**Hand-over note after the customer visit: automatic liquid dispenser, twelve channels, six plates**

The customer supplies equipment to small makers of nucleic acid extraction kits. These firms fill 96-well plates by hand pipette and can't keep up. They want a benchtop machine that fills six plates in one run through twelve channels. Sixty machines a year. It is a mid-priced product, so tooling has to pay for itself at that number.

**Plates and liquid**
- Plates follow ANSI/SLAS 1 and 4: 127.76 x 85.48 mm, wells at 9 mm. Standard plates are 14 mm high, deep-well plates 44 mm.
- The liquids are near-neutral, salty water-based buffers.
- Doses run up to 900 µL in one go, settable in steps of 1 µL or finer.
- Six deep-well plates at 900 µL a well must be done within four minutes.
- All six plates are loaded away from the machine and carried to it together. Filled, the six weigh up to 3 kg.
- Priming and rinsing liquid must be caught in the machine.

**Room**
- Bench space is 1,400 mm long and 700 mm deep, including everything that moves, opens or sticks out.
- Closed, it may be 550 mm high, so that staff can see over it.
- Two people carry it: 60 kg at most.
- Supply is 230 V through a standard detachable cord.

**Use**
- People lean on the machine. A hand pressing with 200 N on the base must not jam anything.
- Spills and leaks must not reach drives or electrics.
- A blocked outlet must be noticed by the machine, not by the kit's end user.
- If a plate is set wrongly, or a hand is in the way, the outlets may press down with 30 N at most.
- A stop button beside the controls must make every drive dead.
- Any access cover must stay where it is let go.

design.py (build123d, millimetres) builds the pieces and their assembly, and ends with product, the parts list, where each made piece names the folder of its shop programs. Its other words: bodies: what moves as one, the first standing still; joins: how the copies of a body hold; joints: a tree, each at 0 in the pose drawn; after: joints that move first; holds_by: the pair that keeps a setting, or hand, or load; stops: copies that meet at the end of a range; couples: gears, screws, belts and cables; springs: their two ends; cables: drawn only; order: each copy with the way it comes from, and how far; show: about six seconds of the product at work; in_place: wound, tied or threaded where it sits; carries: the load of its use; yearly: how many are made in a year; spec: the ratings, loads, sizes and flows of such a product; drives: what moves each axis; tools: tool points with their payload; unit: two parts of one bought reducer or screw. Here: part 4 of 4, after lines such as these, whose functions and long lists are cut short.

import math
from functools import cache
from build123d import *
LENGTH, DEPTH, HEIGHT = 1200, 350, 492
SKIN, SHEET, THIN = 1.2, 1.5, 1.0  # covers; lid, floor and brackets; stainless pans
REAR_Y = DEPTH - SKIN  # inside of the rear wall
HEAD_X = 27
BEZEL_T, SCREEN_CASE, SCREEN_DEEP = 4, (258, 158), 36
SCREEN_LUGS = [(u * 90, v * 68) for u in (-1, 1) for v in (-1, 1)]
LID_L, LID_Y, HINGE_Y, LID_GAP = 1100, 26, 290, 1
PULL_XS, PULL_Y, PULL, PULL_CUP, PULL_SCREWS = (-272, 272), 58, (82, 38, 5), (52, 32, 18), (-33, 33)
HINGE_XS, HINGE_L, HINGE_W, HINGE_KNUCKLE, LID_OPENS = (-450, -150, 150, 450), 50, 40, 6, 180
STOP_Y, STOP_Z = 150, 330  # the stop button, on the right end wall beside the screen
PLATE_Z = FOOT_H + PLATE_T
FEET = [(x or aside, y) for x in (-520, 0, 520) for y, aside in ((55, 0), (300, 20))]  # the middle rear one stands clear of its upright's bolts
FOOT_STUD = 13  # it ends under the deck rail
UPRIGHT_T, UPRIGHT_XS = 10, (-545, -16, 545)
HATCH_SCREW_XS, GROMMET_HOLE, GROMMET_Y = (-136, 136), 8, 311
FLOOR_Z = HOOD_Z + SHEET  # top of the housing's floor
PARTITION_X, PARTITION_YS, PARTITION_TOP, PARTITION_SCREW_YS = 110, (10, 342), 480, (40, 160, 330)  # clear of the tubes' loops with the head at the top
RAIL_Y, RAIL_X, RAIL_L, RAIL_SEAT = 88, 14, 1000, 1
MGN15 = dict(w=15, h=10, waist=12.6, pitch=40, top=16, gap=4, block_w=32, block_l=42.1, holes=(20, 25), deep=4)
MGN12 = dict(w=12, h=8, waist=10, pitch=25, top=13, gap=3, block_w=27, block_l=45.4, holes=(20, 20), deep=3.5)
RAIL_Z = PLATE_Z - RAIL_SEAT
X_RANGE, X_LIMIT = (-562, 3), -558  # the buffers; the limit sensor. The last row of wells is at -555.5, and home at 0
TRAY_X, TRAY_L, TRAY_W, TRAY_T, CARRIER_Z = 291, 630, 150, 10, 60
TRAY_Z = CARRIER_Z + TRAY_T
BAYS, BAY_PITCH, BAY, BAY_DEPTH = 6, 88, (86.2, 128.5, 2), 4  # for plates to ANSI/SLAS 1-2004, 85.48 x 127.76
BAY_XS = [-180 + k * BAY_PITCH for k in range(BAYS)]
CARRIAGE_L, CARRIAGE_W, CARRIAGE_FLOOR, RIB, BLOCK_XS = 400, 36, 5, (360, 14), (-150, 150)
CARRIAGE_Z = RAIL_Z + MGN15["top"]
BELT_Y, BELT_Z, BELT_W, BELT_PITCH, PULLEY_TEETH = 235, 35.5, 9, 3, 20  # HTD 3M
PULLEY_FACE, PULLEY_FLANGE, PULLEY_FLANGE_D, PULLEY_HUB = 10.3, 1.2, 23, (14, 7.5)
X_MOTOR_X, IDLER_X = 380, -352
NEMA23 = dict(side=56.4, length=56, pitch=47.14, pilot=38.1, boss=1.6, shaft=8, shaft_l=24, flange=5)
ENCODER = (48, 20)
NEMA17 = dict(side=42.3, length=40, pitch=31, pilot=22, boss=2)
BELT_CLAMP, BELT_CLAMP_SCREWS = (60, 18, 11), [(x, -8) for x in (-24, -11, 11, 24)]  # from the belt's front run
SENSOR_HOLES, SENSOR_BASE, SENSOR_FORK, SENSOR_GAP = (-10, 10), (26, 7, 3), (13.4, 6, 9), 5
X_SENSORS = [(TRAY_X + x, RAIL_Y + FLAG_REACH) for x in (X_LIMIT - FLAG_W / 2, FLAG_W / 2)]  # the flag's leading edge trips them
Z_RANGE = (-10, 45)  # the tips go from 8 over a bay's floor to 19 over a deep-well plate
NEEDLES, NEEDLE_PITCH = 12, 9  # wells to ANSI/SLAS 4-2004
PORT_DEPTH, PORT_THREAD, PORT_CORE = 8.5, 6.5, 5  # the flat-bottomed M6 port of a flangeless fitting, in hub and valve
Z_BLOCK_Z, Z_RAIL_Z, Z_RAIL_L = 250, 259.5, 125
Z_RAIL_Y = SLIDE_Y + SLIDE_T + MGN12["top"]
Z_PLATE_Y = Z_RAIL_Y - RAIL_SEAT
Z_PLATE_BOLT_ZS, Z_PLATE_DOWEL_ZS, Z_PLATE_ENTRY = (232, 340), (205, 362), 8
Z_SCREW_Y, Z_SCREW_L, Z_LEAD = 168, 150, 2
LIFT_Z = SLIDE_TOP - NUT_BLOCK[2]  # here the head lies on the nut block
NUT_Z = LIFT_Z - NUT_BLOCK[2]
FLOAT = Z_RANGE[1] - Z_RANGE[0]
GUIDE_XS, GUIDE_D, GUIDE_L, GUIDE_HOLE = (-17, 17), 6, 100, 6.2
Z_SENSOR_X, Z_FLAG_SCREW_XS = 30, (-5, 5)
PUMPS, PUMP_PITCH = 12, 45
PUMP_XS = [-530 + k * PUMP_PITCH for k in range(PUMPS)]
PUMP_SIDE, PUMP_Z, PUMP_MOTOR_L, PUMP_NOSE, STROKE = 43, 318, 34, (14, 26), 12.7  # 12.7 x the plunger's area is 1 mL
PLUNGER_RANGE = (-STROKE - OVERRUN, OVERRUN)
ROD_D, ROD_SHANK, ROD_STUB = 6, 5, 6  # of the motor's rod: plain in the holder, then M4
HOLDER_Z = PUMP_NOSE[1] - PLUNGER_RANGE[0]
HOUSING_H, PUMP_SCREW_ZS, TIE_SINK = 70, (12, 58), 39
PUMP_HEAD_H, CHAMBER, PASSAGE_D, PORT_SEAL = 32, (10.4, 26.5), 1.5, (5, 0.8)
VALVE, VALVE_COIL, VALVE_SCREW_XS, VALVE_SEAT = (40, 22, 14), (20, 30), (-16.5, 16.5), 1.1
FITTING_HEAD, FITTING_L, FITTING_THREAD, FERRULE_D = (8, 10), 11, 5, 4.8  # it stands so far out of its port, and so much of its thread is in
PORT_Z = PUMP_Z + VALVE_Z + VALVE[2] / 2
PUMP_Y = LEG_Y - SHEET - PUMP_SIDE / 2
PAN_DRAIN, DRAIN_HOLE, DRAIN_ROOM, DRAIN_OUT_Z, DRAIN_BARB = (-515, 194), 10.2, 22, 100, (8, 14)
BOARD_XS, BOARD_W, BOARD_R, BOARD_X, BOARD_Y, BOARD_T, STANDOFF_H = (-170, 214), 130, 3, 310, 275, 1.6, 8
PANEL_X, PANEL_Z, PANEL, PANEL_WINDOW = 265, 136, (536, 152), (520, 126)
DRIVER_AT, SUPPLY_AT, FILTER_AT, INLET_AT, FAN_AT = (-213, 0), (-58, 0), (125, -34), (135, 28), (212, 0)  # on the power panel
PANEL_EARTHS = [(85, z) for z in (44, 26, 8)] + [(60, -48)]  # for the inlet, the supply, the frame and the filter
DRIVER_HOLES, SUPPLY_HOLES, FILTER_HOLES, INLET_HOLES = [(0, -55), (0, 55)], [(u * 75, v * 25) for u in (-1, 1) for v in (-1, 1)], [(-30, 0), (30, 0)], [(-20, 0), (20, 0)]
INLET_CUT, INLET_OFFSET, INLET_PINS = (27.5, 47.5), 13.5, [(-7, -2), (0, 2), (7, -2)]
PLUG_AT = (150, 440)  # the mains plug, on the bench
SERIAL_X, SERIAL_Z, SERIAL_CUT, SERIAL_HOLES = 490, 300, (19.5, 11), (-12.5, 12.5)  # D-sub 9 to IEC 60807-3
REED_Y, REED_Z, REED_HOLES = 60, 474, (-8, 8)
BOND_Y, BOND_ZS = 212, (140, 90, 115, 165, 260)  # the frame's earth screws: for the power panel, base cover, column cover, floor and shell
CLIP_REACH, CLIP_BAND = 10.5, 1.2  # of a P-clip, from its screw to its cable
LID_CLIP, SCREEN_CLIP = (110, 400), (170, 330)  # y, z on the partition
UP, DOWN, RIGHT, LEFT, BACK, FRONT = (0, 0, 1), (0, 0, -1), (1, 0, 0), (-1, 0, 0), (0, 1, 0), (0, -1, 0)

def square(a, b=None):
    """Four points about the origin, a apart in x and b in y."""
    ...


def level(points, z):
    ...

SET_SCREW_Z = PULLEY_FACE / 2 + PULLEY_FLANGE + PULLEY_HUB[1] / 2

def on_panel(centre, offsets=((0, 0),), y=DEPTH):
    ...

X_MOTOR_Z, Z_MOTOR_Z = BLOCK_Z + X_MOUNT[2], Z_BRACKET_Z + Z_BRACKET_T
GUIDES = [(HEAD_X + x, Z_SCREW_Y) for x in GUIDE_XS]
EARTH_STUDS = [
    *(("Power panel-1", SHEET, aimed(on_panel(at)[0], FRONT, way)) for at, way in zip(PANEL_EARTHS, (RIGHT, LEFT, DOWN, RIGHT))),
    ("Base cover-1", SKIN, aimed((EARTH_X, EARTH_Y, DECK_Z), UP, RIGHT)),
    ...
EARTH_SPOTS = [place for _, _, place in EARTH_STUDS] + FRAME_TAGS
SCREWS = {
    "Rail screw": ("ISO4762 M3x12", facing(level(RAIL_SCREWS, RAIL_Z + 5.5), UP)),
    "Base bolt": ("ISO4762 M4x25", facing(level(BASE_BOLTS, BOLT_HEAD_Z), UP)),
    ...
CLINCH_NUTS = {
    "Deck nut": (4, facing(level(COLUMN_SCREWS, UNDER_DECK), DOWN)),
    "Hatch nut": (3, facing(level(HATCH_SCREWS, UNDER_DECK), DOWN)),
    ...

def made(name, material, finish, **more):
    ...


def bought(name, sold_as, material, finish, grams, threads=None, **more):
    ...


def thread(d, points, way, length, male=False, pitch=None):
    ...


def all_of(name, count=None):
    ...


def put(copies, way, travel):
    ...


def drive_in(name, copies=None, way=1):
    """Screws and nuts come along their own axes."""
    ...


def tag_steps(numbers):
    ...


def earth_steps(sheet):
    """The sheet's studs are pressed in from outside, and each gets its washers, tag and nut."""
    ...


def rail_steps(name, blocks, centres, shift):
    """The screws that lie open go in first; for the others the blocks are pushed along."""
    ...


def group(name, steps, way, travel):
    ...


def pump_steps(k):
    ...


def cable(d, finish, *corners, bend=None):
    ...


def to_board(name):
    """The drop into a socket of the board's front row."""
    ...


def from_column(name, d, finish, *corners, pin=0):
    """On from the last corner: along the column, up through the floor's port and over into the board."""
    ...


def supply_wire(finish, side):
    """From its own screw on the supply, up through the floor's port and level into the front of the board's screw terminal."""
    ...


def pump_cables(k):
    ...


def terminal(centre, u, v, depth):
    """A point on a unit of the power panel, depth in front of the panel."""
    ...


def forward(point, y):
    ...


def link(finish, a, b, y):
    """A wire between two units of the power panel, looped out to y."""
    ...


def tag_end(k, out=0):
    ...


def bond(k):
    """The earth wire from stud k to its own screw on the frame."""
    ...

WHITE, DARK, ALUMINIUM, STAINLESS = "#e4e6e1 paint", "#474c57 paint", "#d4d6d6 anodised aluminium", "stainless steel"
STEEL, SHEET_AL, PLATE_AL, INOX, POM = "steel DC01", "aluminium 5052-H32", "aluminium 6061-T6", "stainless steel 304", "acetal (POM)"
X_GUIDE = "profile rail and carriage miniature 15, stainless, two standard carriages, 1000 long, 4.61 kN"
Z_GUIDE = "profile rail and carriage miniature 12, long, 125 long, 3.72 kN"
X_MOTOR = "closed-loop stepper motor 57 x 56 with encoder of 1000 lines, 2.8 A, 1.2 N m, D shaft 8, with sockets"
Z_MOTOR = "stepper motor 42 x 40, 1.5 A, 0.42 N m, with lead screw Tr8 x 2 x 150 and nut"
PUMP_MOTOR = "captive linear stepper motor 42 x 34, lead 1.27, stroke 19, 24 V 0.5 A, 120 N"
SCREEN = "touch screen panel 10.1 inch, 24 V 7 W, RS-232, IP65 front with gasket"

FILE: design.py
HINGE = "torque hinge 50 x 40, stainless, 0.7 N m"  # four hold 2.8 N m against the lid's 1.9
SENSOR = "slotted optical sensor 5 mm, 5 V 20 mA, with {}"
LOCK_WASHER = "serrated lock washer M4, DIN 6798 A"
FOOT, BUFFER_FOOT = "rubber machine foot 40 x 20 with stud M8 x 13", "rubber stop buffer 15 x 10 with stud M4 x 10"
STOP = "latching emergency stop switch 22 mm, one-piece, 2 NC, 24 V 3 A"
INLET = "mains inlet C14 with two-pole switch and fuse T4A, 250 V"
SUPPLY, FILTER = "cased mains power supply, 230 V to 24 V 14.6 A, 350 W", "mains filter 250 V 6 A"
FAN = "fan 24 V 2.4 W, 80 x 80 x 25"
TRIM = "rubber edge trim for 1.5 mm sheet, {} long"
ORIGIN = [(0, 0, 0)]
PLUNGERS = [f"plunger {k + 1}" for k in range(PUMPS)]
VALVE_FITTINGS, HUB_FITTINGS = all_of("Fitting")[:2 * PUMPS], all_of("Fitting")[2 * PUMPS:]
LEADS = (("red plastic", -1), ("black plastic", 1))
FIRST_ROW = HEAD_X - (TRAY_X + BAY_XS[0] - 3.5 * NEEDLE_PITCH)  # the tray's travel to the first row of wells
LAST_ROW = FIRST_ROW - (BAYS - 1) * BAY_PITCH - 7 * NEEDLE_PITCH
X_FEED = PULLEY_TEETH * BELT_PITCH / 360  # mm of the tray for a degree of the motor
DIP, OVER_PLATE, OVER_TROUGH = -6, 2, 32  # the tips stand 2 deep in a standard plate, 14.35 high to ANSI/SLAS 2-2004; clear of it; clear of trough and deep-well plates
LID_LEAD = (PARTITION_X + SHEET + CLIP_BAND + 3 / 2, LID_CLIP[0] - CLIP_REACH)  # x, y through its clip
SCREEN_LEAD = (PARTITION_X + SHEET + CLIP_BAND + 5 / 2, SCREEN_CLIP[1] + CLIP_REACH)  # x, z through its clip
FILLED, HALF, EMPTIED = (dict.fromkeys(PLUNGERS, -share * STROKE) for share in (1, 0.5, 0))

product = {
    "name": "Automatic liquid dispenser, 12 channels, 6 plates",
    "yearly": 60,
    "pieces": {
        **made("Base cover", STEEL, DARK), **made("Front cover", STEEL, DARK), **made("Column cover", SHEET_AL, WHITE), **made("Housing shell", STEEL, WHITE), **made("Housing top", STEEL, WHITE), **made("Top rail", STEEL, WHITE),
        **made("Shell rest", STEEL, WHITE), **made("Deck rail", STEEL, DARK), **made("Power panel", SHEET_AL, WHITE), **made("Service panel", SHEET_AL, WHITE), **made("Needle hub", "stainless steel 316", STAINLESS),
        **made("Lid", SHEET_AL, WHITE), **made("Housing floor", SHEET_AL, WHITE), **made("Partition", SHEET_AL, "aluminium"),
        **made("Lid rib", SHEET_AL, WHITE), **made("Deck ledge", STEEL, DARK), **made("Deck hatch", SHEET_AL, "aluminium"), **made("Spill tray", SHEET_AL, "aluminium"),
        **made("Plunger shoe", "stainless steel 303", STAINLESS), **made("Plunger cap", "stainless steel 303", STAINLESS), **made("Head spring", INOX, STAINLESS),
        **made("Tensioner anchor", PLATE_AL, ALUMINIUM), **made("Lift block", PLATE_AL, ALUMINIUM), **made("Belt arm", PLATE_AL, ALUMINIUM), **made("Saddle", PLATE_AL, ALUMINIUM),
        **made("Strip seat", PLATE_AL, ALUMINIUM), **made("Rail post", PLATE_AL, ALUMINIUM),
        **made("Slot cover", "stainless spring steel 301", STAINLESS), **made("Screen clamp", INOX, STAINLESS), **made("X flag", INOX, STAINLESS), **made("Z flag", INOX, STAINLESS),
        **made("Trough", INOX, STAINLESS), **made("Trough end", INOX, STAINLESS), **made("Pump shelf", SHEET_AL, ALUMINIUM), **made("Drip pan", INOX, STAINLESS), **made("Tube comb", INOX, STAINLESS),
        **made("Handle", INOX, STAINLESS), **made("Idler spacer", "stainless steel 303", STAINLESS), **made("Plunger holder", "stainless steel 303", STAINLESS),
        **made("Base plate", PLATE_AL, ALUMINIUM), **made("Upright", PLATE_AL, ALUMINIUM), **made("End block", PLATE_AL, ALUMINIUM), **made("Deck post", PLATE_AL, ALUMINIUM),
        **made("Carriage", PLATE_AL, ALUMINIUM), **made("X motor mount", PLATE_AL, ALUMINIUM), **made("Tensioner", PLATE_AL, ALUMINIUM), **made("Stop block", PLATE_AL, ALUMINIUM),
        **made("Carrier", PLATE_AL, ALUMINIUM), **made("Tray", PLATE_AL, ALUMINIUM), **made("Trough seat", PLATE_AL, ALUMINIUM), **made("Z plate", PLATE_AL, ALUMINIUM),
        **made("Z motor bracket", PLATE_AL, ALUMINIUM), **made("Head upright", PLATE_AL, ALUMINIUM), **made("Nut block", PLATE_AL, ALUMINIUM), **made("Needle bar", PLATE_AL, ALUMINIUM),
        **made("Slide pad", POM, "#efe9d8 plastic"), **made("Pump housing", PLATE_AL, ALUMINIUM), **made("Pump head", POM, "#efe9d8 plastic"), **made("Gland", POM, "#efe9d8 plastic"),
        **made("Controller board", "FR4", "green"),
        **{name: {"bought": size, "finish": STAINLESS} for name, (size, _) in SCREWS.items()},
        **{name: {"bought": f"CLINCH M{d}"} for name, (d, _) in CLINCH_NUTS.items()},
        **{name: {"bought": size} for name, size in {
            "Upright dowel": "ISO2338 5x16", "Z plate dowel": "ISO2338 5x16", "Bar dowel": "ISO2338 3x16", "Z stop pin": "ISO2338 6x16", "Pulley screw": "ISO4026 M3x4", "Pump flag": "ISO4026 M3x16", "Hub screw": "ISO4026 M3x6",
            "Lid magnet": "MAGNET 6x3", "Bearing inner ring": "BEARING 695", "Bearing outer ring": "BEARING 695", "Standoff": "STANDOFF M3x8", "Earth stud": "STUD M4x10", "Earth nut": "ISO4032 M4",
            "Panel nut": "ISO4032 M4", "Fan nut": "ISO10511 M4", "Tensioner washer": "ISO7089 M4", "Drain nut": "ISO4035 M10x1",
            "Inlet nut": "ISO4032 M3", "Top nut": "ISO4032 M3", "Lid nut": "ISO4032 M3", "Top stud": "STUD M3x8", "Lid stud": "STUD M3x8", "Bulkhead nut": "ISO4035 M8"}.items()},
        **bought("Plunger seal", "spring-energised lip seal 10 x 14 x 3, PTFE, 20 bar", "PTFE", "white plastic", 0.4, flexible=True), "Valve seal": {"bought": "ORING 3x1", "material": "rubber EPDM"},
        "Plunger wiper": {"bought": "ORING 10x1.5", "material": "rubber EPDM"}, **bought("Weep spout", "capillary tube 2.5 x 0.3, cut to 25", "stainless steel 316", STAINLESS, 0.4),
        **bought("Wave washer", "wave spring washer for bearing 625, 15.6 x 12.8 x 0.2, 20 N", "stainless spring steel 301", STAINLESS, 0.1, flexible=True),
        **bought("Earth washer", LOCK_WASHER, "stainless spring steel 301", STAINLESS, 0.15), **bought("Lock washer", LOCK_WASHER, "stainless spring steel 301", STAINLESS, 0.15),
        **bought("Tray pin", "coned locating pin 5.9 with shoulder, ground shank 4 m6 x 8", "stainless steel 420", "ground steel", 1.6),
        **bought("Guide screw", "shoulder screw 6 x 100, M5, ISO 7379", "stainless steel 303", "ground steel", 26, thread(5, [(0, 0, -2.4)], DOWN, 7.1, True)),
        **bought("Pan drain", "tank outlet M10 x 1 with seal, barb 8", "PP", "#f0f0ec plastic", 0.9, thread(10, ORIGIN, DOWN, 8, True, 1)),
        **bought("Drain union", "bulkhead hose connector M10 x 1, barbs 8", "PP", "#f0f0ec plastic", 1.2, thread(10, ORIGIN, DOWN, 8, True, 1)),
        **bought("Foot", FOOT, "rubber", "black rubber", 23), **bought("Foot stud", FOOT, "zinc steel", "zinc steel", 21, thread(8, ORIGIN, UP, FOOT_STUD, True)),
        **bought("Buffer", BUFFER_FOOT, "rubber", "black rubber", 2), **bought("Buffer stud", BUFFER_FOOT, "zinc steel", "zinc steel", 3, thread(4, ORIGIN, UP, 10, True)),
        **bought("Comb grommet", "grommet, bore 3, for a hole of 5 in 1.5 sheet", "rubber", "black rubber", 0.2),
        **bought("Deck grommet", "split grommet, bore 5, for a hole of 8 in 1.2 sheet", "rubber", "black rubber", 0.4),
        **bought("Port trim", TRIM.format(460), "rubber", "grey rubber", 4.2), **bought("Tube slot trim", TRIM.format(254), "rubber", "grey rubber", 2.3),
        **bought("Partition trim", TRIM.format(306), "rubber", "grey rubber", 2.8), **bought("Slot lip", "rubber edge trim for 1.2 mm sheet, with a bead 3 high, 2030 long", "rubber EPDM", "black rubber", 32),
        **bought("Lead clip", "P-clip for a 3 mm cable, M4", "PA6", "black plastic", 0.5), **bought("Screen cable clip", "P-clip for a 5 mm cable, M4", "PA6", "black plastic", 0.6),
        **bought("Lid pull", "flush pull 82 x 38, undercut, with two M3 inserts", "ABS", "black plastic", 19, thread(3, [(x, 0, 0) for x in PULL_SCREWS], UP, 4.3)),
        **bought("Hinge fixed leaf", HINGE, INOX, STAINLESS, 17), **bought("Hinge moving leaf", HINGE, INOX, STAINLESS, 16),
        **bought("Screen case", SCREEN, "ABS", "#4b4a56 plastic", 750, thread(4, level(SCREEN_LUGS, -SCREEN_DEEP), UP, 10)),
        **bought("Screen frame", SCREEN, "ABS", "#15172a plastic", 30), **bought("Screen display", SCREEN, "glass", "#a9d2f5 plastic", 220),
        **bought("X rail", X_GUIDE, "stainless steel 420", "ground steel", 1060),
        **bought("X block", X_GUIDE, "stainless steel 420", "ground steel", 59, thread(3, level(square(*MGN15["holes"]), MGN15["top"]), DOWN, MGN15["deep"])),
        **bought("Z rail", Z_GUIDE, "bearing steel", "ground steel", 81),
        **bought("Z block", Z_GUIDE, "bearing steel", "ground steel", 54, thread(3, level(square(*MGN12["holes"]), MGN12["top"]), DOWN, MGN12["deep"])),
        **bought("X motor", X_MOTOR, "laminated steel", "black paint", 780), **bought("X motor shaft", X_MOTOR, "stainless steel 303", "ground steel", 17),
        **bought("Pulley", "timing pulley HTD 3M, 20 teeth, 9 mm belt, bore 8", "aluminium 6061", "aluminium", 9,
                 thread(3, [(PULLEY_HUB[0] / 2, 0, SET_SCREW_Z)], LEFT, 3) + thread(3, [(0, PULLEY_HUB[0] / 2, SET_SCREW_Z)], FRONT, 3)),
        **bought("Idler", "timing idler pulley HTD 3M, 20 teeth, 9 mm belt, bore 13", "aluminium 6061", "aluminium", 5),
        **bought("Belt", "timing belt round-tooth 3 mm, 9 wide, 1524 long, 508 teeth", "rubber", "black rubber", 35, flexible=True),
        **bought("Belt clamp", "timing belt clamp HTD 3M, 9 wide, 60 long", "aluminium 6061", "aluminium", 29, thread(3, level(BELT_CLAMP_SCREWS, 0), DOWN, 8)),
        **bought("Idler shim", "shim washer 5 x 7.5 x 0.5", "steel", "steel", 0.1),
        **bought("X sensor", SENSOR.format("lead"), "PBT", "black plastic", 3), **bought("Z sensor", SENSOR.format("lead"), "PBT", "black plastic", 3),
        **bought("Pump sensor", SENSOR.format("keyed socket"), "PBT", "black plastic", 3),
        **bought("Z motor", Z_MOTOR, "laminated steel", "black paint", 274, thread(3, level(square(NEMA17["pitch"]), 0), DOWN, 4.5)),
        **bought("Z lead screw", Z_MOTOR, INOX, "rolled steel", 57, thread(8, [(0, 0, 23)], UP, Z_SCREW_L - 3, True, Z_LEAD)),
        **bought("Z nut", Z_MOTOR, "brass", "brass", 14, thread(8, [(0, 0, 3.5)], DOWN, 15, False, Z_LEAD)),
        **bought("Hatch screw", "thumb screw DIN 464 M3 x 6", "stainless steel 303", STAINLESS, 3.5, thread(3, ORIGIN, DOWN, 6, True)),
        **bought("Needle", "blunt cannula 20G, 0.9 x 38, bore 0.58", "stainless steel 316", STAINLESS, 0.12),
        **bought("Pump motor", PUMP_MOTOR, "laminated steel", "black paint", 210, thread(3, level(square(NEMA17["pitch"]), 0), DOWN, 5)),
        **bought("Pump rod", PUMP_MOTOR, "stainless steel 303", "ground steel", 13, thread(4, [(0, 0, HOLDER_Z + ROD_SHANK)], UP, ROD_STUB, True)),
        **bought("Plunger", "zirconia plunger 10 x 38, lapped", "ceramic", "white ceramic", 18),
        **bought("Valve", "3/2 diaphragm solenoid valve 24 V 2.5 W, PEEK and EPDM, seat 1.1, flat-bottomed ports M6, 10 bar, with keyed socket", "PEEK", "#c9b99a plastic", 53,
                 thread(6, [(0, -VALVE[1] / 2, VALVE[2] / 2)], BACK, PORT_THREAD) + thread(6, [(0, VALVE[1] / 2, VALVE[2] / 2)], FRONT, PORT_THREAD)),
        **bought("Fitting", "flangeless tube fitting M6 with ferrule, for 3 mm FEP tube, 35 bar", "PEEK", "#d9d2c3 plastic", 0.7, thread(6, ORIGIN, DOWN, FITTING_THREAD, True)),
        **bought("Bulkhead union", "bulkhead compression union M8 for 3 mm FEP tube", "PP", "#f0f0ec plastic", 1.5, thread(8, ORIGIN, DOWN, 12, True)),
        **bought("Cable duct", "slotted wiring duct 84 x 25, 500 long", "PVC", "grey plastic", 125),
        **bought("Lid switch", "reed switch with flange, normally open, 24 V 0.5 A", "PA6", "black plastic", 3),
        **bought("Stop button", STOP, "PA6", "yellow plastic", 30, thread(22, ORIGIN, DOWN, 16, True, 1.5)), **bought("Stop button head", STOP, "PA6", "red plastic", 14),
        **bought("Stop button ring", STOP, "PA6", "grey plastic", 3, thread(22, ORIGIN, UP, 6, False, 1.5)),
        **bought("Serial socket", "D-sub 9 panel socket", "zinc steel", "zinc steel", 8, thread(3, [(x, 0, 0) for x in SERIAL_HOLES], DOWN, 4)),
        **bought("Power supply", SUPPLY, "aluminium", "aluminium", 730, thread(4, level(SUPPLY_HOLES, 0), UP, 4)), **bought("Supply terminals", SUPPLY, "PA6", "black plastic", 30),
        **bought("X driver", "closed-loop stepper driver 20-50 V 4.2 A, with enable and alarm", "aluminium", "black paint", 230),
        **bought("Mains filter", FILTER, "zinc steel", "tin", 57), **bought("Filter terminals", FILTER, "PA6", "black plastic", 8),
        **bought("Mains inlet", INLET, "PA6", "black plastic", 28), **bought("Mains rocker", INLET, "PC", "red plastic", 1.5),
        **bought("Cord socket", "cord connector C13, 250 V 10 A", "PVC", "black plastic", 30), **bought("Mains plug", "mains plug with earth, 250 V 10 A", "PVC", "black plastic", 40),
        **bought("Fan", FAN, "PBT", "black plastic", 44), **bought("Fan rotor", FAN, "PBT", "dark grey plastic", 30),
        **bought("Fan filter", "fan filter guard 80 x 80 with G3 mat", "ABS", "black plastic", 18),
        **bought("Earth tag", "ring tongue terminal M4, 1.5 mm2", "copper, tinned", "tin", 0.6),
    },
    "bodies": {
        "frame": ["Base plate-1"],
        "tray": [*all_of("X block", 2), "Carriage-1", "Saddle-1", "Belt arm-1", "Belt clamp-1", "X flag-1", *all_of("Slide pad", 2), "Carrier-1", *all_of("Tray pin", 2), "Tray-1", *all_of("Handle", 2), "Trough seat-1", "Trough-1",
                 *all_of("Trough end", 2), *(c for name in ("Block screw", "Belt arm screw", "Belt clamp screw", "X flag screw", "Pad screw", "Saddle screw", "Carrier screw", "Tray screw") for c in all_of(name))],
        "x rotor": ["X motor shaft-1", "Pulley-1", *all_of("Pulley screw")],
        "idler": ["Idler-1", *all_of("Bearing outer ring", 2)],
        "nut": ["Nut block-1", "Z nut-1", *all_of("Z nut screw")],
        "head": ["Z block-1", "Head upright-1", "Lift block-1", "Z flag-1", "Needle bar-1", *all_of("Needle", NEEDLES), *HUB_FITTINGS,
                 *(c for name in ("Needle hub", "Hub screw", "Bar dowel", "Guide screw", "Head spring", "Z block screw", "Z flag screw", "Lift block screw", "Needle bar screw") for c in all_of(name))],
        "z rotor": ["Z lead screw-1"],
        **{name: [f"{piece}-{k + 1}" for piece in ("Pump rod", "Plunger holder", "Plunger shoe", "Plunger", "Wave washer", "Plunger cap", "Pump flag")] for k, name in enumerate(PLUNGERS)},
        "lid": ["Lid-1", "Lid magnet-1", *all_of("Lid rib", 4), *all_of("Lid pull", 2), *all_of("Hinge moving leaf", 4), *all_of("Lid nut"), *all_of("Lid stud"), *all_of("Pull screw")],
        "fan rotor": ["Fan rotor-1"],
        "stop head": ["Stop button head-1"],
    },
    "joins": [
        *([c, sheet, "press"] for name, sheet in (("Deck nut", "Base cover-1"), ("Column nut", "Column cover-1"), ("Floor nut", "Housing floor-1"), ("Floor flange nut", "Housing floor-1"),
                                                   ("Standoff", "Housing floor-1"), ("Top stud", "Housing top-1"), ("Lid stud", "Lid-1"), ("Partition nut", "Partition-1"),
                                                   ("Clip nut", "Partition-1"), ("Hatch nut", "Base cover-1"), ("Spill tray nut", "Spill tray-1"), ("Deck post", "Base plate-1"),
                                                   ("Rail post", "Base plate-1"), ("Z plate dowel", "Z plate-1"), ("Bar dowel", "Needle bar-1")) for c in all_of(name)),
        *([c, f"Upright-{k // 2 + 1}", "press"] for k, c in enumerate(all_of("Upright dowel"))),
        *([f"{inner}-{k + 1}", f"{outer}-{k + 1}", "press"] for inner, outer in (("Plunger cap", "Plunger holder"), ("Weep spout", "Gland")) for k in range(PUMPS)),
        *([c, "Carrier-1", "press"] for c in all_of("Tray pin", 2)), ["Z stop pin-1", "Z plate-1", "press"], *([c, stud[0], "press"] for c, stud in zip(all_of("Earth stud"), EARTH_STUDS)),
        *([c, "Idler-1", "press"] for c in all_of("Bearing outer ring", 2)),
        ["Cord socket-1", "Mains inlet-1", "press"],  # only its sprung contacts hold it, and a hand pulls it out
        *([c, "Tube comb-1", "snap"] for c in all_of("Comb grommet", NEEDLES)), *([c, "Base cover-1", "snap"] for c in all_of("Deck grommet")),
        ["Port trim-1", "Housing floor-1", "snap"], ["Tube slot trim-1", "Housing floor-1", "snap"], ["Partition trim-1", "Partition-1", "snap"],  # open strips, pushed onto the rim
        ["Housing top-1", "Housing shell-1", "weld"], *([c, "Trough-1", "weld"] for c in all_of("Trough end", 2)),  # TIG
        *([c, "Housing top-1", "weld"] for c in all_of("Top rail", 2)), *([c, "Housing shell-1", "weld"] for c in all_of("Shell rest", 3)), *([c, "Front cover-1", "weld"] for c in all_of("Deck rail", 2)),  # spot welds
        ["Deck ledge-1", "Base cover-1", "weld"], *([c, "Lid-1", "weld"] for c in all_of("Lid rib", 4)),  # spot welds
        ["Screen frame-1", "Screen case-1", "glue"], ["Screen display-1", "Screen case-1", "glue"],  # they come so from the screen's maker
        ["Lid magnet-1", "Lid-1", "glue"], *([f"Plunger-{k + 1}", f"Plunger shoe-{k + 1}", "glue"] for k in range(PUMPS)),
        *([f"Needle-{k + 1}", f"Needle hub-{k + 1}", "glue"] for k in range(NEEDLES)),  # epoxy
        ["Slot lip-1", "Front cover-1", "glue"],  # bedded in sealant, so that nothing creeps under it
        ["Tray-1", "Carrier-1", "rests"], ["Trough-1", "Tray-1", "rests"], ["Drip pan-1", "Housing floor-1", "rests"],
    ],
    "joints": [
        {"name": "x", "type": "slide", "on": "frame", "moves": "tray", "at": [TRAY_X, RAIL_Y, CARRIAGE_Z], "axis": RIGHT, "range": X_RANGE, "after": {"z": OVER_TROUGH}},
        {"name": "x rotor", "type": "hinge", "on": "frame", "moves": "x rotor", "at": [X_MOTOR_X, BELT_Y, BELT_Z], "axis": UP},
        {"name": "idler", "type": "hinge", "on": "frame", "moves": "idler", "at": [IDLER_X, BELT_Y, BELT_Z], "axis": UP},
        {"name": "z", "type": "slide", "on": "frame", "moves": "nut", "at": [HEAD_X, Z_SCREW_Y, NUT_Z], "axis": UP, "range": Z_RANGE},
        {"name": "float", "type": "slide", "on": "nut", "moves": "head", "at": [HEAD_X, Z_SCREW_Y, LIFT_Z], "axis": UP, "range": [0, FLOAT], "after": {"z": Z_RANGE[0]}},
        {"name": "z rotor", "type": "hinge", "on": "frame", "moves": "z rotor", "at": [HEAD_X, Z_SCREW_Y, Z_MOTOR_Z], "axis": UP},
        *({"name": name, "type": "slide", "on": "frame", "moves": name, "at": [x, PUMP_Y, PUMP_Z + HOUSING_H], "axis": UP, "range": PLUNGER_RANGE} for name, x in zip(PLUNGERS, PUMP_XS)),
        {"name": "lid", "type": "hinge", "on": "frame", "moves": "lid", "at": [0, HINGE_Y, HEIGHT], "axis": LEFT, "range": [0, LID_OPENS],
         "holds_by": ["Hinge fixed leaf-1", "Hinge moving leaf-1"]},  # all four hinges hold it
        {"name": "fan", "type": "hinge", "on": "frame", "moves": "fan rotor", "at": on_panel(FAN_AT)[0], "axis": FRONT},
        {"name": "stop", "type": "slide", "on": "frame", "moves": "stop head", "at": [LENGTH / 2, STOP_Y, STOP_Z], "axis": LEFT, "range": [0, 5], "holds_by": ["Stop button-1", "Stop button head-1"]},
    ],
    "stops": [
        *({"joint": "x", "at": at, "between": ["Belt arm-1", buffer]} for at, buffer in zip(X_RANGE, all_of("Buffer", 2))),
        {"joint": "z", "at": Z_RANGE[0], "between": ["Z block-1", "Z stop pin-1"]}, {"joint": "z", "at": Z_RANGE[1], "between": ["Head upright-1", "Z motor bracket-1"]},
        {"joint": "float", "at": 0, "between": ["Lift block-1", "Nut block-1"]}, {"joint": "float", "at": FLOAT, "between": ["Head upright-1", "Z motor bracket-1"]},
        *({"joint": name, "at": at, "between": [f"{piece}-{k + 1}" for piece in pair]}
          for k, name in enumerate(PLUNGERS) for at, pair in zip(PLUNGER_RANGE, (("Plunger holder", "Pump motor"), ("Plunger cap", "Gland")))),
        {"joint": "lid", "at": 0, "between": ["Lid-1", "Top rail-1"]}, {"joint": "lid", "at": LID_OPENS, "between": ["Lid-1", "Housing top-1"]},
    ],
    "springs": [{"copy": c, "from": ["head", [x, y, LIFT_Z - GUIDE_L]], "to": ["nut", [x, y, NUT_Z]]} for c, (x, y) in zip(all_of("Head spring"), GUIDES)],
    "couples": [
        {"follows": "x rotor", "drive": "x", "ratio": 1 / X_FEED, "between": ["Pulley-1", "Belt clamp-1"], "belt": "Belt-1"},  # the motor drives, and the tray follows
        {"follows": "idler", "drive": "x rotor", "between": ["Idler-1", "Pulley-1"], "belt": "Belt-1"},
        {"follows": "z rotor", "drive": "z", "ratio": -360 / Z_LEAD, "between": ["Z lead screw-1", "Z nut-1"], "unit": True},  # the motor drives, and the nut follows
    ],
    "drives": [
        {"joint": "x", "by": ["X motor-1", "X motor shaft-1"], "rated": 60, "peak": 120, "speed": 250},  # 1.2 N m on a pulley of radius 9.55
        {"joint": "z", "by": ["Z motor-1", "Z lead screw-1"], "rated": 70, "peak": 140, "speed": 30},  # run at 0.45 A; it lifts the head, and only the springs push it down
        # Run at 0.2 A, which sense resistors fix within 6 %: a dose takes 13 N. On a blocked needle the motor stalls at 6 bar, 6.4 at most, where the valve bears 10 and the rest more;
        # the flag's failing to reach its sensor tells the controller.
        *({"joint": name, "by": [f"Pump motor-{k + 1}", f"Pump rod-{k + 1}"], "rated": 32, "peak": 47, "speed": STROKE} for k, name in enumerate(PLUNGERS)),
    ],
    "tools": [{"on": "Tray-1", "at": [TRAY_X + sum(BAY_XS) / BAYS, RAIL_Y, TRAY_Z + TRAY_T], "payload_kg": 3}],
    "carries": [{"on": ["Tray-1"], "newtons": 30}],
    # Rails: mains 230 V, 3.4 A at most, from the fused inlet through its switch and the filter to the supply.
    #   Earth comes from the inlet to a stud of its own on the power panel; supply, filter, frame, base cover, column cover, floor and shell each have a stud or screw and a wire.
    #   Service panel, hatches, front cover and slot cover are earthed by their screws, on masked spots. Lid, tray and head lie out of reach of any mains wire.
    #   24 V 14.6 A from the supply, by two wires of 1.5 mm2, to the board's main fuse of 10 A. Logic 24 V 0.5 A, fuse 1.1 A: screen, fan, relay coils, and 5 V and 3.3 V for chips and sensors.
    #   Motor 24 V through two relays in series; each contact of the stop button opens one coil: all drives and valves go dead, and the screen stays on.
    #   They close again only on a start from the screen, the second once a resistor has charged the rail through a third relay, whose coil the second contact opens too.
    #   Fuses: X driver 4 A, each driver on the board 0.75 A, the valves 2 A, the charging resistor 0.35 A.
    # X motor, 2.8 A, and its encoder: X driver, by a cable each; the driver has the cables "X power" and "X step" (step, direction, enable, alarm).
    # Z motor, 0.45 A: driver on the board, by "Z motor". Z home, X home, X limit, lid switch: inputs, each by its own cable. Stop button: four cores, both read.
    # Each pump: motor 0.2 A on a driver of the board that is off between strokes, valve 0.1 A on a MOSFET with flyback diode, zero sensor on an input. A four-core cable, two
    #   leads and a three-core cable run from one nine-way plug on the board to the keyed sockets of motor, valve and sensor. Screen and rear socket: RS-232. No axis has a brake.
    # The fan blows filtered air into the column; it leaves through the floor and the vents behind pumps and board.
    # The clear ones of 3 are the liquid's tubes, hard FEP 3 x 1.5 with a ferrule at each end; their loops behind the comb take up the head's travel.
    # The other clear ones are silicone hoses without pressure: 4 x 2 from each weep spout into the pan, and the pan's drain.
    # Those from the bottles, the hose to the waste bottle and the ties round the bundles are left out
    "cables": [
        *(c for k in range(PUMPS) for c in pump_cables(k)),
        cable(10, "clear", (*PAN_DRAIN, FLOOR_Z + THIN - 8 - DRAIN_BARB[1]), *forward((*PAN_DRAIN, DRAIN_OUT_Z), DEPTH - 8 - DRAIN_BARB[1])),

        cable(4, "black plastic", *forward((X_MOTOR_X, BELT_Y + ENCODER[0] / 2 + 5, X_MOTOR_Z + NEMA23["length"] + 10.5), 284), *forward(terminal(DRIVER_AT, 33, -14, 18), 284)[::-1]),
        cable(5, "grey plastic", *forward((X_MOTOR_X, BELT_Y + NEMA23["side"] / 2 + 6, X_MOTOR_Z + NEMA23["length"] - 4.5), 292), *forward(terminal(DRIVER_AT, 33, -31.5, 18), 292)[::-1]),
        from_column("X step", 4, "grey plastic", *forward(terminal(DRIVER_AT, 33, 34, 18), 240)),
        from_column("X power", 4, "red plastic", *forward(terminal(DRIVER_AT, 33, 14, 18), 240)),
        *(supply_wire(finish, u) for finish, u in LEADS),
        *(from_column("fan", 1.5, finish, *forward(terminal(FAN_AT, -39, 4 + u, 25), 270), pin=1.25 * u) for finish, u in LEADS),
        *(from_column(name, 3, "black plastic", *forward((x, y + SENSOR_BASE[0] / 2, PLATE_Z + CLIP_BAND + 1.5), GROMMET_Y), *forward((x, GROMMET_Y, z), y + 6))
          for name, (x, y), z in zip(("X limit", "X home"), X_SENSORS, (120, 80))),
        cable(4, "grey plastic", *forward((HEAD_X, Z_SCREW_Y + NEMA17["side"] / 2 + 6, Z_MOTOR_Z + NEMA17["length"] - 4.5), to_board("Z motor")[1]), (HEAD_X, to_board("Z motor")[1], 268),
              (*to_board("Z motor")[:2], 268), to_board("Z motor")),
        cable(2.5, "black plastic", (HEAD_X + Z_SENSOR_X + SENSOR_BASE[0] / 2, Z_PLATE_Y - 2, Z_BLOCK_Z + Z_RANGE[1]), (PARTITION_X - 12, Z_PLATE_Y - 2, Z_BLOCK_Z + Z_RANGE[1]),
              (PARTITION_X - 12, to_board("Z home")[1], 282), (*to_board("Z home")[:2], 282), to_board("Z home")),
        cable(3, "black plastic", *forward((LID_LEAD[0], REED_Y + 13, REED_Z + 7), LID_LEAD[1]), (*LID_LEAD, 310), *forward((to_board("lid")[0], LID_LEAD[1], 310), to_board("lid")[1]), to_board("lid")),
        cable(5, "grey plastic", *forward((to_board("screen")[0], SCREEN_DEEP, SCREEN_LEAD[1]), 120), *forward((SCREEN_LEAD[0], 120, SCREEN_LEAD[1]), to_board("screen")[1]),
              (*to_board("screen")[:2], SCREEN_LEAD[1]), to_board("screen")),
        cable(4, "grey plastic", *forward((SERIAL_X, REAR_Y - 12, SERIAL_Z), BOARD_Y), (to_board("RS-232")[0], BOARD_Y, SERIAL_Z), (*to_board("RS-232")[:2], SERIAL_Z), to_board("RS-232")),
        cable(5, "yellow plastic", (LENGTH / 2 - 47, STOP_Y, STOP_Z), *forward((to_board("stop")[0], STOP_Y, STOP_Z), to_board("stop")[1]), to_board("stop")),
        *(link(finish, terminal(INLET_AT, u, 14, 22.5), terminal(FILTER_AT, 16, v, 24), y) for finish, u, v, y in (("brown plastic", -6, 10, 312), ("blue plastic", 9, -10, 304))),
        *(link(finish, terminal(FILTER_AT, -16, u, 24), terminal(SUPPLY_AT, 98, v, 17), 312) for finish, u, v in (("brown plastic", -10, -38), ("blue plastic", 6, -28.5))),
        cable(2.5, "green plastic", tag_end(0), tag_end(0, 9), terminal(INLET_AT, -20, -14, 34), *forward(terminal(INLET_AT, 0, -14, 22.5), DEPTH - 36)[::-1]),
        cable(2.5, "green plastic", tag_end(1), *forward(tag_end(1, 10), 310), *forward(terminal(SUPPLY_AT, 98, -19, 17), 310)[::-1]),
        cable(2.5, "green plastic", tag_end(2), *forward(tag_end(2, 10), 296), (tag_end(len(EARTH_STUDS))[0], 296, BOND_ZS[0]), tag_end(len(EARTH_STUDS))),
        cable(2.5, "green plastic", tag_end(3), *forward(tag_end(3, 10), 319), *forward(terminal(FILTER_AT, 0, -14, 20), 319)[::-1]),
        *(bond(k) for k in range(len(PANEL_EARTHS), len(EARTH_STUDS))),
        cable(7, "black rubber", *forward(terminal(INLET_AT, 0, -INLET_OFFSET, -SHEET - 47), PLUG_AT[1]), (PANEL_X + INLET_AT[0], PLUG_AT[1], 14), (PLUG_AT[0] + 32, PLUG_AT[1], 14)),
    ],
    "order": [
        {"put": ["Base plate-1"]}, put(all_of("Deck post") + all_of("Rail post"), UP, 20),
        put(["X rail-1", *all_of("X block", 2)], UP, 20), *rail_steps("Rail screw", all_of("X block", 2), [(TRAY_X + x, RAIL_Y, RAIL_Z) for x in BLOCK_XS], [-80, 0, 0]),
        put([*all_of("End block", 2), "Tensioner anchor-1", "X motor mount-1"], UP, 20),
        *(step for k, way in ((1, RIGHT), (2, LEFT)) for step in group(f"stop {k}", [{"put": [f"Stop block-{k}"]}, put([f"Buffer-{k}", f"Buffer stud-{k}"], way, 12)], UP, 30)),
        drive_in("Base bolt"), put(all_of("X sensor", 2), UP, 20), drive_in("X sensor screw"), put(all_of("Lead clip", 2), UP, 10), drive_in("Clip screw", all_of("Clip screw", 2)),
        *group("carriage", [{"put": ["Carriage-1"]}, put("Belt arm-1", DOWN, 20), drive_in("Belt arm screw"), put(["X flag-1", *all_of("Slide pad", 2)], UP, 20), drive_in("X flag screw"),
                            drive_in("Pad screw"), put("Belt clamp-1", DOWN, 20), drive_in("Belt clamp screw")], UP, 30), drive_in("Block screw"),
        *group("x drive", [{"put": ["X motor-1", "X motor shaft-1"]}, put("Pulley-1", DOWN, 25), *(drive_in("Pulley screw", [c]) for c in all_of("Pulley screw"))], UP, 30), drive_in("X motor screw"),
        *group("idler", [{"put": ["Idler-1"]}, put(["Bearing inner ring-2", "Bearing outer ring-2"], DOWN, 14), put(["Bearing inner ring-1", "Bearing outer ring-1"], DOWN, 10),
                         put("Idler spacer-1", UP, 6), put("Tensioner-1", UP, 20), put("Idler shim-1", DOWN, 6), drive_in("Idler screw")], UP, 30),
        drive_in("Tensioner washer"), drive_in("Tensioner screw"),
        {"put": ["Belt-1"], "in_place": "threaded"}, drive_in("Draw screw"),  # the belt's ends are laid in the clamp; that and the tensioner are loose until it is drawn tight
        *group("deck", [{"put": ["Base cover-1"]}, put("Deck ledge-1", DOWN, 10), drive_in("Deck nut"), drive_in("Hatch nut"), *earth_steps("Base cover-1"), put(all_of("Deck grommet"), UP, 8)], UP, 110),
        *group("front cover", [{"put": ["Front cover-1"]}, put(all_of("Deck rail", 2), DOWN, 10), put("Slot lip-1", UP, 8)], UP, 50), drive_in("Deck screw"),
        put(["Saddle-1", *all_of("Strip seat", 2)], UP, 20), drive_in("Saddle screw"), put(["Slot cover-1", *all_of("Deck hatch", 2)], UP, 20), drive_in("Slot cover screw"), drive_in("Hatch screw"),
        *group("carrier", [{"put": ["Carrier-1"]}, put(all_of("Tray pin", 2), UP, 20)], UP, 20), drive_in("Carrier screw"),
        *group("column", [{"put": ["Column cover-1"]}, drive_in("Column nut"), *earth_steps("Column cover-1"), put("Drain union-1", BACK, 25), put("Drain nut-2", FRONT, 25)], UP, 80), drive_in("Column screw"),
        *group("floor", [{"put": ["Housing floor-1"]}, drive_in("Floor nut"), drive_in("Floor flange nut"), put(all_of("Standoff"), DOWN, 12), *earth_steps("Housing floor-1"),
                         put(["Port trim-1", "Tube slot trim-1"], UP, 8)], UP, 30),  # the fitter props its front on the deck until it is screwed to the arms
        *(step for k in range(len(UPRIGHT_XS)) for step in group(  # each upright finds its own hole and slot, and is bolted before the floor is screwed to it
            f"upright {k + 1}", [{"put": [f"Upright-{k + 1}"]}, drive_in("Upright dowel", all_of("Upright dowel")[2 * k:2 * k + 2])], UP, 220)),
        drive_in("Upright bolt"), drive_in("Floor screw"),
        *({"put": step["put"], "path": [[-30, 0, 0], [0, 180, 0]]} for step in (*tag_steps(range(len(EARTH_STUDS) + 1, len(EARTH_SPOTS) + 1)), drive_in("Earth screw"))),  # through the rear window
        put(all_of("Foot") + all_of("Foot stud", len(FEET)), DOWN, 30), drive_in("Column rear screw"),
        {"group": "z unit", "steps": [
            {"put": ["Z plate-1"]}, drive_in("Z plate dowel"), put("Z stop pin-1", FRONT, 12), put(["Z rail-1", "Z block-1"], FRONT, 20), *rail_steps("Z rail screw", ["Z block-1"], [(HEAD_X, Z_RAIL_Y, Z_BLOCK_Z)], [0, 0, 48]),
            put("Z sensor-1", FRONT, 15), drive_in("Z sensor screw"),
            put("Head upright-1", FRONT, 20), drive_in("Z block screw"), put("Z flag-1", FRONT, 25), drive_in("Z flag screw"),
            *group("z drive", [{"put": ["Z motor-1", "Z lead screw-1"]}, put("Z motor bracket-1", DOWN, 155), drive_in("Z motor screw"),
                               *group("z nut", [{"put": ["Nut block-1"]}, put("Z nut-1", DOWN, 15), drive_in("Z nut screw"), put("Lift block-1", UP, 10),
                                                *(step for k in (1, 2) for step in group(f"guide {k}", [{"put": [f"Guide screw-{k}"]}, put(f"Head spring-{k}", UP, 112)], DOWN, 25))], DOWN, 100)], UP, 150),
            drive_in("Z bracket screw"), drive_in("Lift block screw")]},
        {"put": ["@z unit"], "path": [[Z_PLATE_ENTRY, 0, 0], [0, 0, 330]]}, drive_in("Z plate bolt"),
        {"group": "tray", "steps": [{"put": ["Tray-1"]}, put([*all_of("Handle", 2), "Trough seat-1"], UP, 10), drive_in("Tray screw"),
                                    *group("trough", [{"put": ["Trough-1"]}, put("Trough end-1", FRONT, 10), put("Trough end-2", BACK, 10)], UP, 20)]},
        {"put": ["@tray"], "path": [[0, 0, 7], [0, -180, 0]]}, *group("bar", [{"put": ["Needle bar-1"]}, drive_in("Bar dowel")], FRONT, 190), drive_in("Needle bar screw"),
        *(step for k in range(1, NEEDLES + 1) for step in ({"group": f"needle {k}", "steps": [{"put": [f"Needle hub-{k}"]}, put(f"Needle-{k}", DOWN, 10)]},
                                                           {"put": [f"@needle {k}"], "path": [[0, 0, 55], [-30, 0, 0], [0, -180, 0]]})), drive_in("Hub screw"),
        *group("pan", [{"put": ["Drip pan-1"]}, put("Pan drain-1", UP, 25), put("Drain nut-1", DOWN, 25)], UP, 60), put("Cable duct-1", UP, 60),
        *group("partition", [{"put": ["Partition-1"]}, drive_in("Partition nut"), drive_in("Clip nut"), put(["Lid switch-1", "Lead clip-3", "Screen cable clip-1", "Partition trim-1"], RIGHT, 10),
                             drive_in("Lid switch screw"), drive_in("Clip screw", all_of("Clip screw")[2:])], UP, 60), drive_in("Partition screw"),
        put("Pump shelf-1", FRONT, 40), drive_in("Shelf screw"), *(step for k in range(PUMPS) for step in pump_steps(k)),
        put(VALVE_FITTINGS[::2], FRONT, 10), put(VALVE_FITTINGS[1::2], BACK, 20), put(HUB_FITTINGS, UP, 25),  # each with its tube and ferrule
        *group("comb", [{"put": ["Tube comb-1"]}, put(all_of("Comb grommet", NEEDLES), RIGHT, 8)], UP, 30), drive_in("Comb screw"), put("Controller board-1", UP, 40), drive_in("Board screw"),
        *group("spill tray", [{"put": ["Spill tray-1"]}, drive_in("Spill tray nut")], UP, 40), drive_in("Spill tray screw"),
        *group("power panel", [
            {"put": ["Power panel-1"]}, *earth_steps("Power panel-1"), put(["Power supply-1", "Supply terminals-1"], FRONT, 20), put("X driver-1", FRONT, 20),
            put(["Mains filter-1", "Filter terminals-1"], FRONT, 20), put(["Fan-1", "Fan rotor-1"], FRONT, 20), put("Fan filter-1", BACK, 20),
            put(["Mains inlet-1", "Mains rocker-1"], BACK, 30), put(all_of("Fan nut")[:2], LEFT, 12), put(all_of("Fan nut")[2:], RIGHT, 12),
            *(drive_in(name) for name in ("Supply screw", "Driver screw", "Filter screw", "Fan screw", "Inlet screw", "Panel nut", "Inlet nut"))], BACK, 50),
        put("Service panel-1", BACK, 10), drive_in("Panel screw"),
        *group("housing", [
            {"put": ["Housing top-1"]}, put(all_of("Top rail", 2), DOWN, 20), put("Housing shell-1", DOWN, 10), put(all_of("Shell rest", 3), DOWN, 60),
            put(all_of("Top stud"), UP, 10), *earth_steps("Housing shell-1"),
            *group("lid", [{"put": ["Lid-1"]}, put(all_of("Lid rib", 4), DOWN, 10), put(all_of("Lid stud"), UP, 10), put("Lid magnet-1", DOWN, 5), put(all_of("Lid pull", 2), UP, 22), drive_in("Pull screw")], UP, 22),
            put(all_of("Hinge fixed leaf", 4) + all_of("Hinge moving leaf", 4), DOWN, 280), drive_in("Top nut"), drive_in("Lid nut"),
            put(["Screen case-1", "Screen frame-1", "Screen display-1"], FRONT, 45), put(all_of("Screen clamp"), BACK, 40), drive_in("Screen clamp screw"), drive_in("Jack screw"),
            put(all_of("Bulkhead union"), BACK, 15), drive_in("Bulkhead nut"), put("Serial socket-1", FRONT, 100), drive_in("Serial screw"),
            put(["Stop button-1", "Stop button head-1"], RIGHT, 55), put("Stop button ring-1", LEFT, 50)], UP, 280), drive_in("Housing screw"),
        put("Cord socket-1", BACK, 25), put("Mains plug-1", UP, 20),
    ],
    "show": [
        {"move": {"z": OVER_TROUGH, **FILLED}, "seconds": 1.1}, {"move": {"x": FIRST_ROW}, "seconds": 0.3}, {"move": {"z": DIP}, "seconds": 1.3}, {"move": HALF, "seconds": 0.5},
        {"move": {"z": OVER_PLATE}, "seconds": 0.3}, {"move": {"x": LAST_ROW}, "seconds": 2}, {"move": {"z": DIP}, "seconds": 0.3}, {"move": EMPTIED, "seconds": 0.5},
        {"move": {"z": OVER_PLATE}, "seconds": 0.3}, {"move": {"x": 0, "z": Z_RANGE[1]}, "seconds": 2.3},
    ],
    "spec": {
        "grams": 44000, "volts": 230, "watts": 350,
        "loads": [{"in": "Pump head-1", "bar": 10}],
        # One channel of twelve, from chamber to outlet; the valve's switch to the bottle is inside the unit
        "flows": [{"of": "water", "bar": 6, "in": [PUMP_XS[0], PUMP_Y, PUMP_Z + HOUSING_H + CHAMBER[1] - 0.5], "out": [PUMP_XS[0], PUMP_Y - VALVE[1] / 2 - FITTING_L + 1, PORT_Z], "bore": 1}],
    },
}
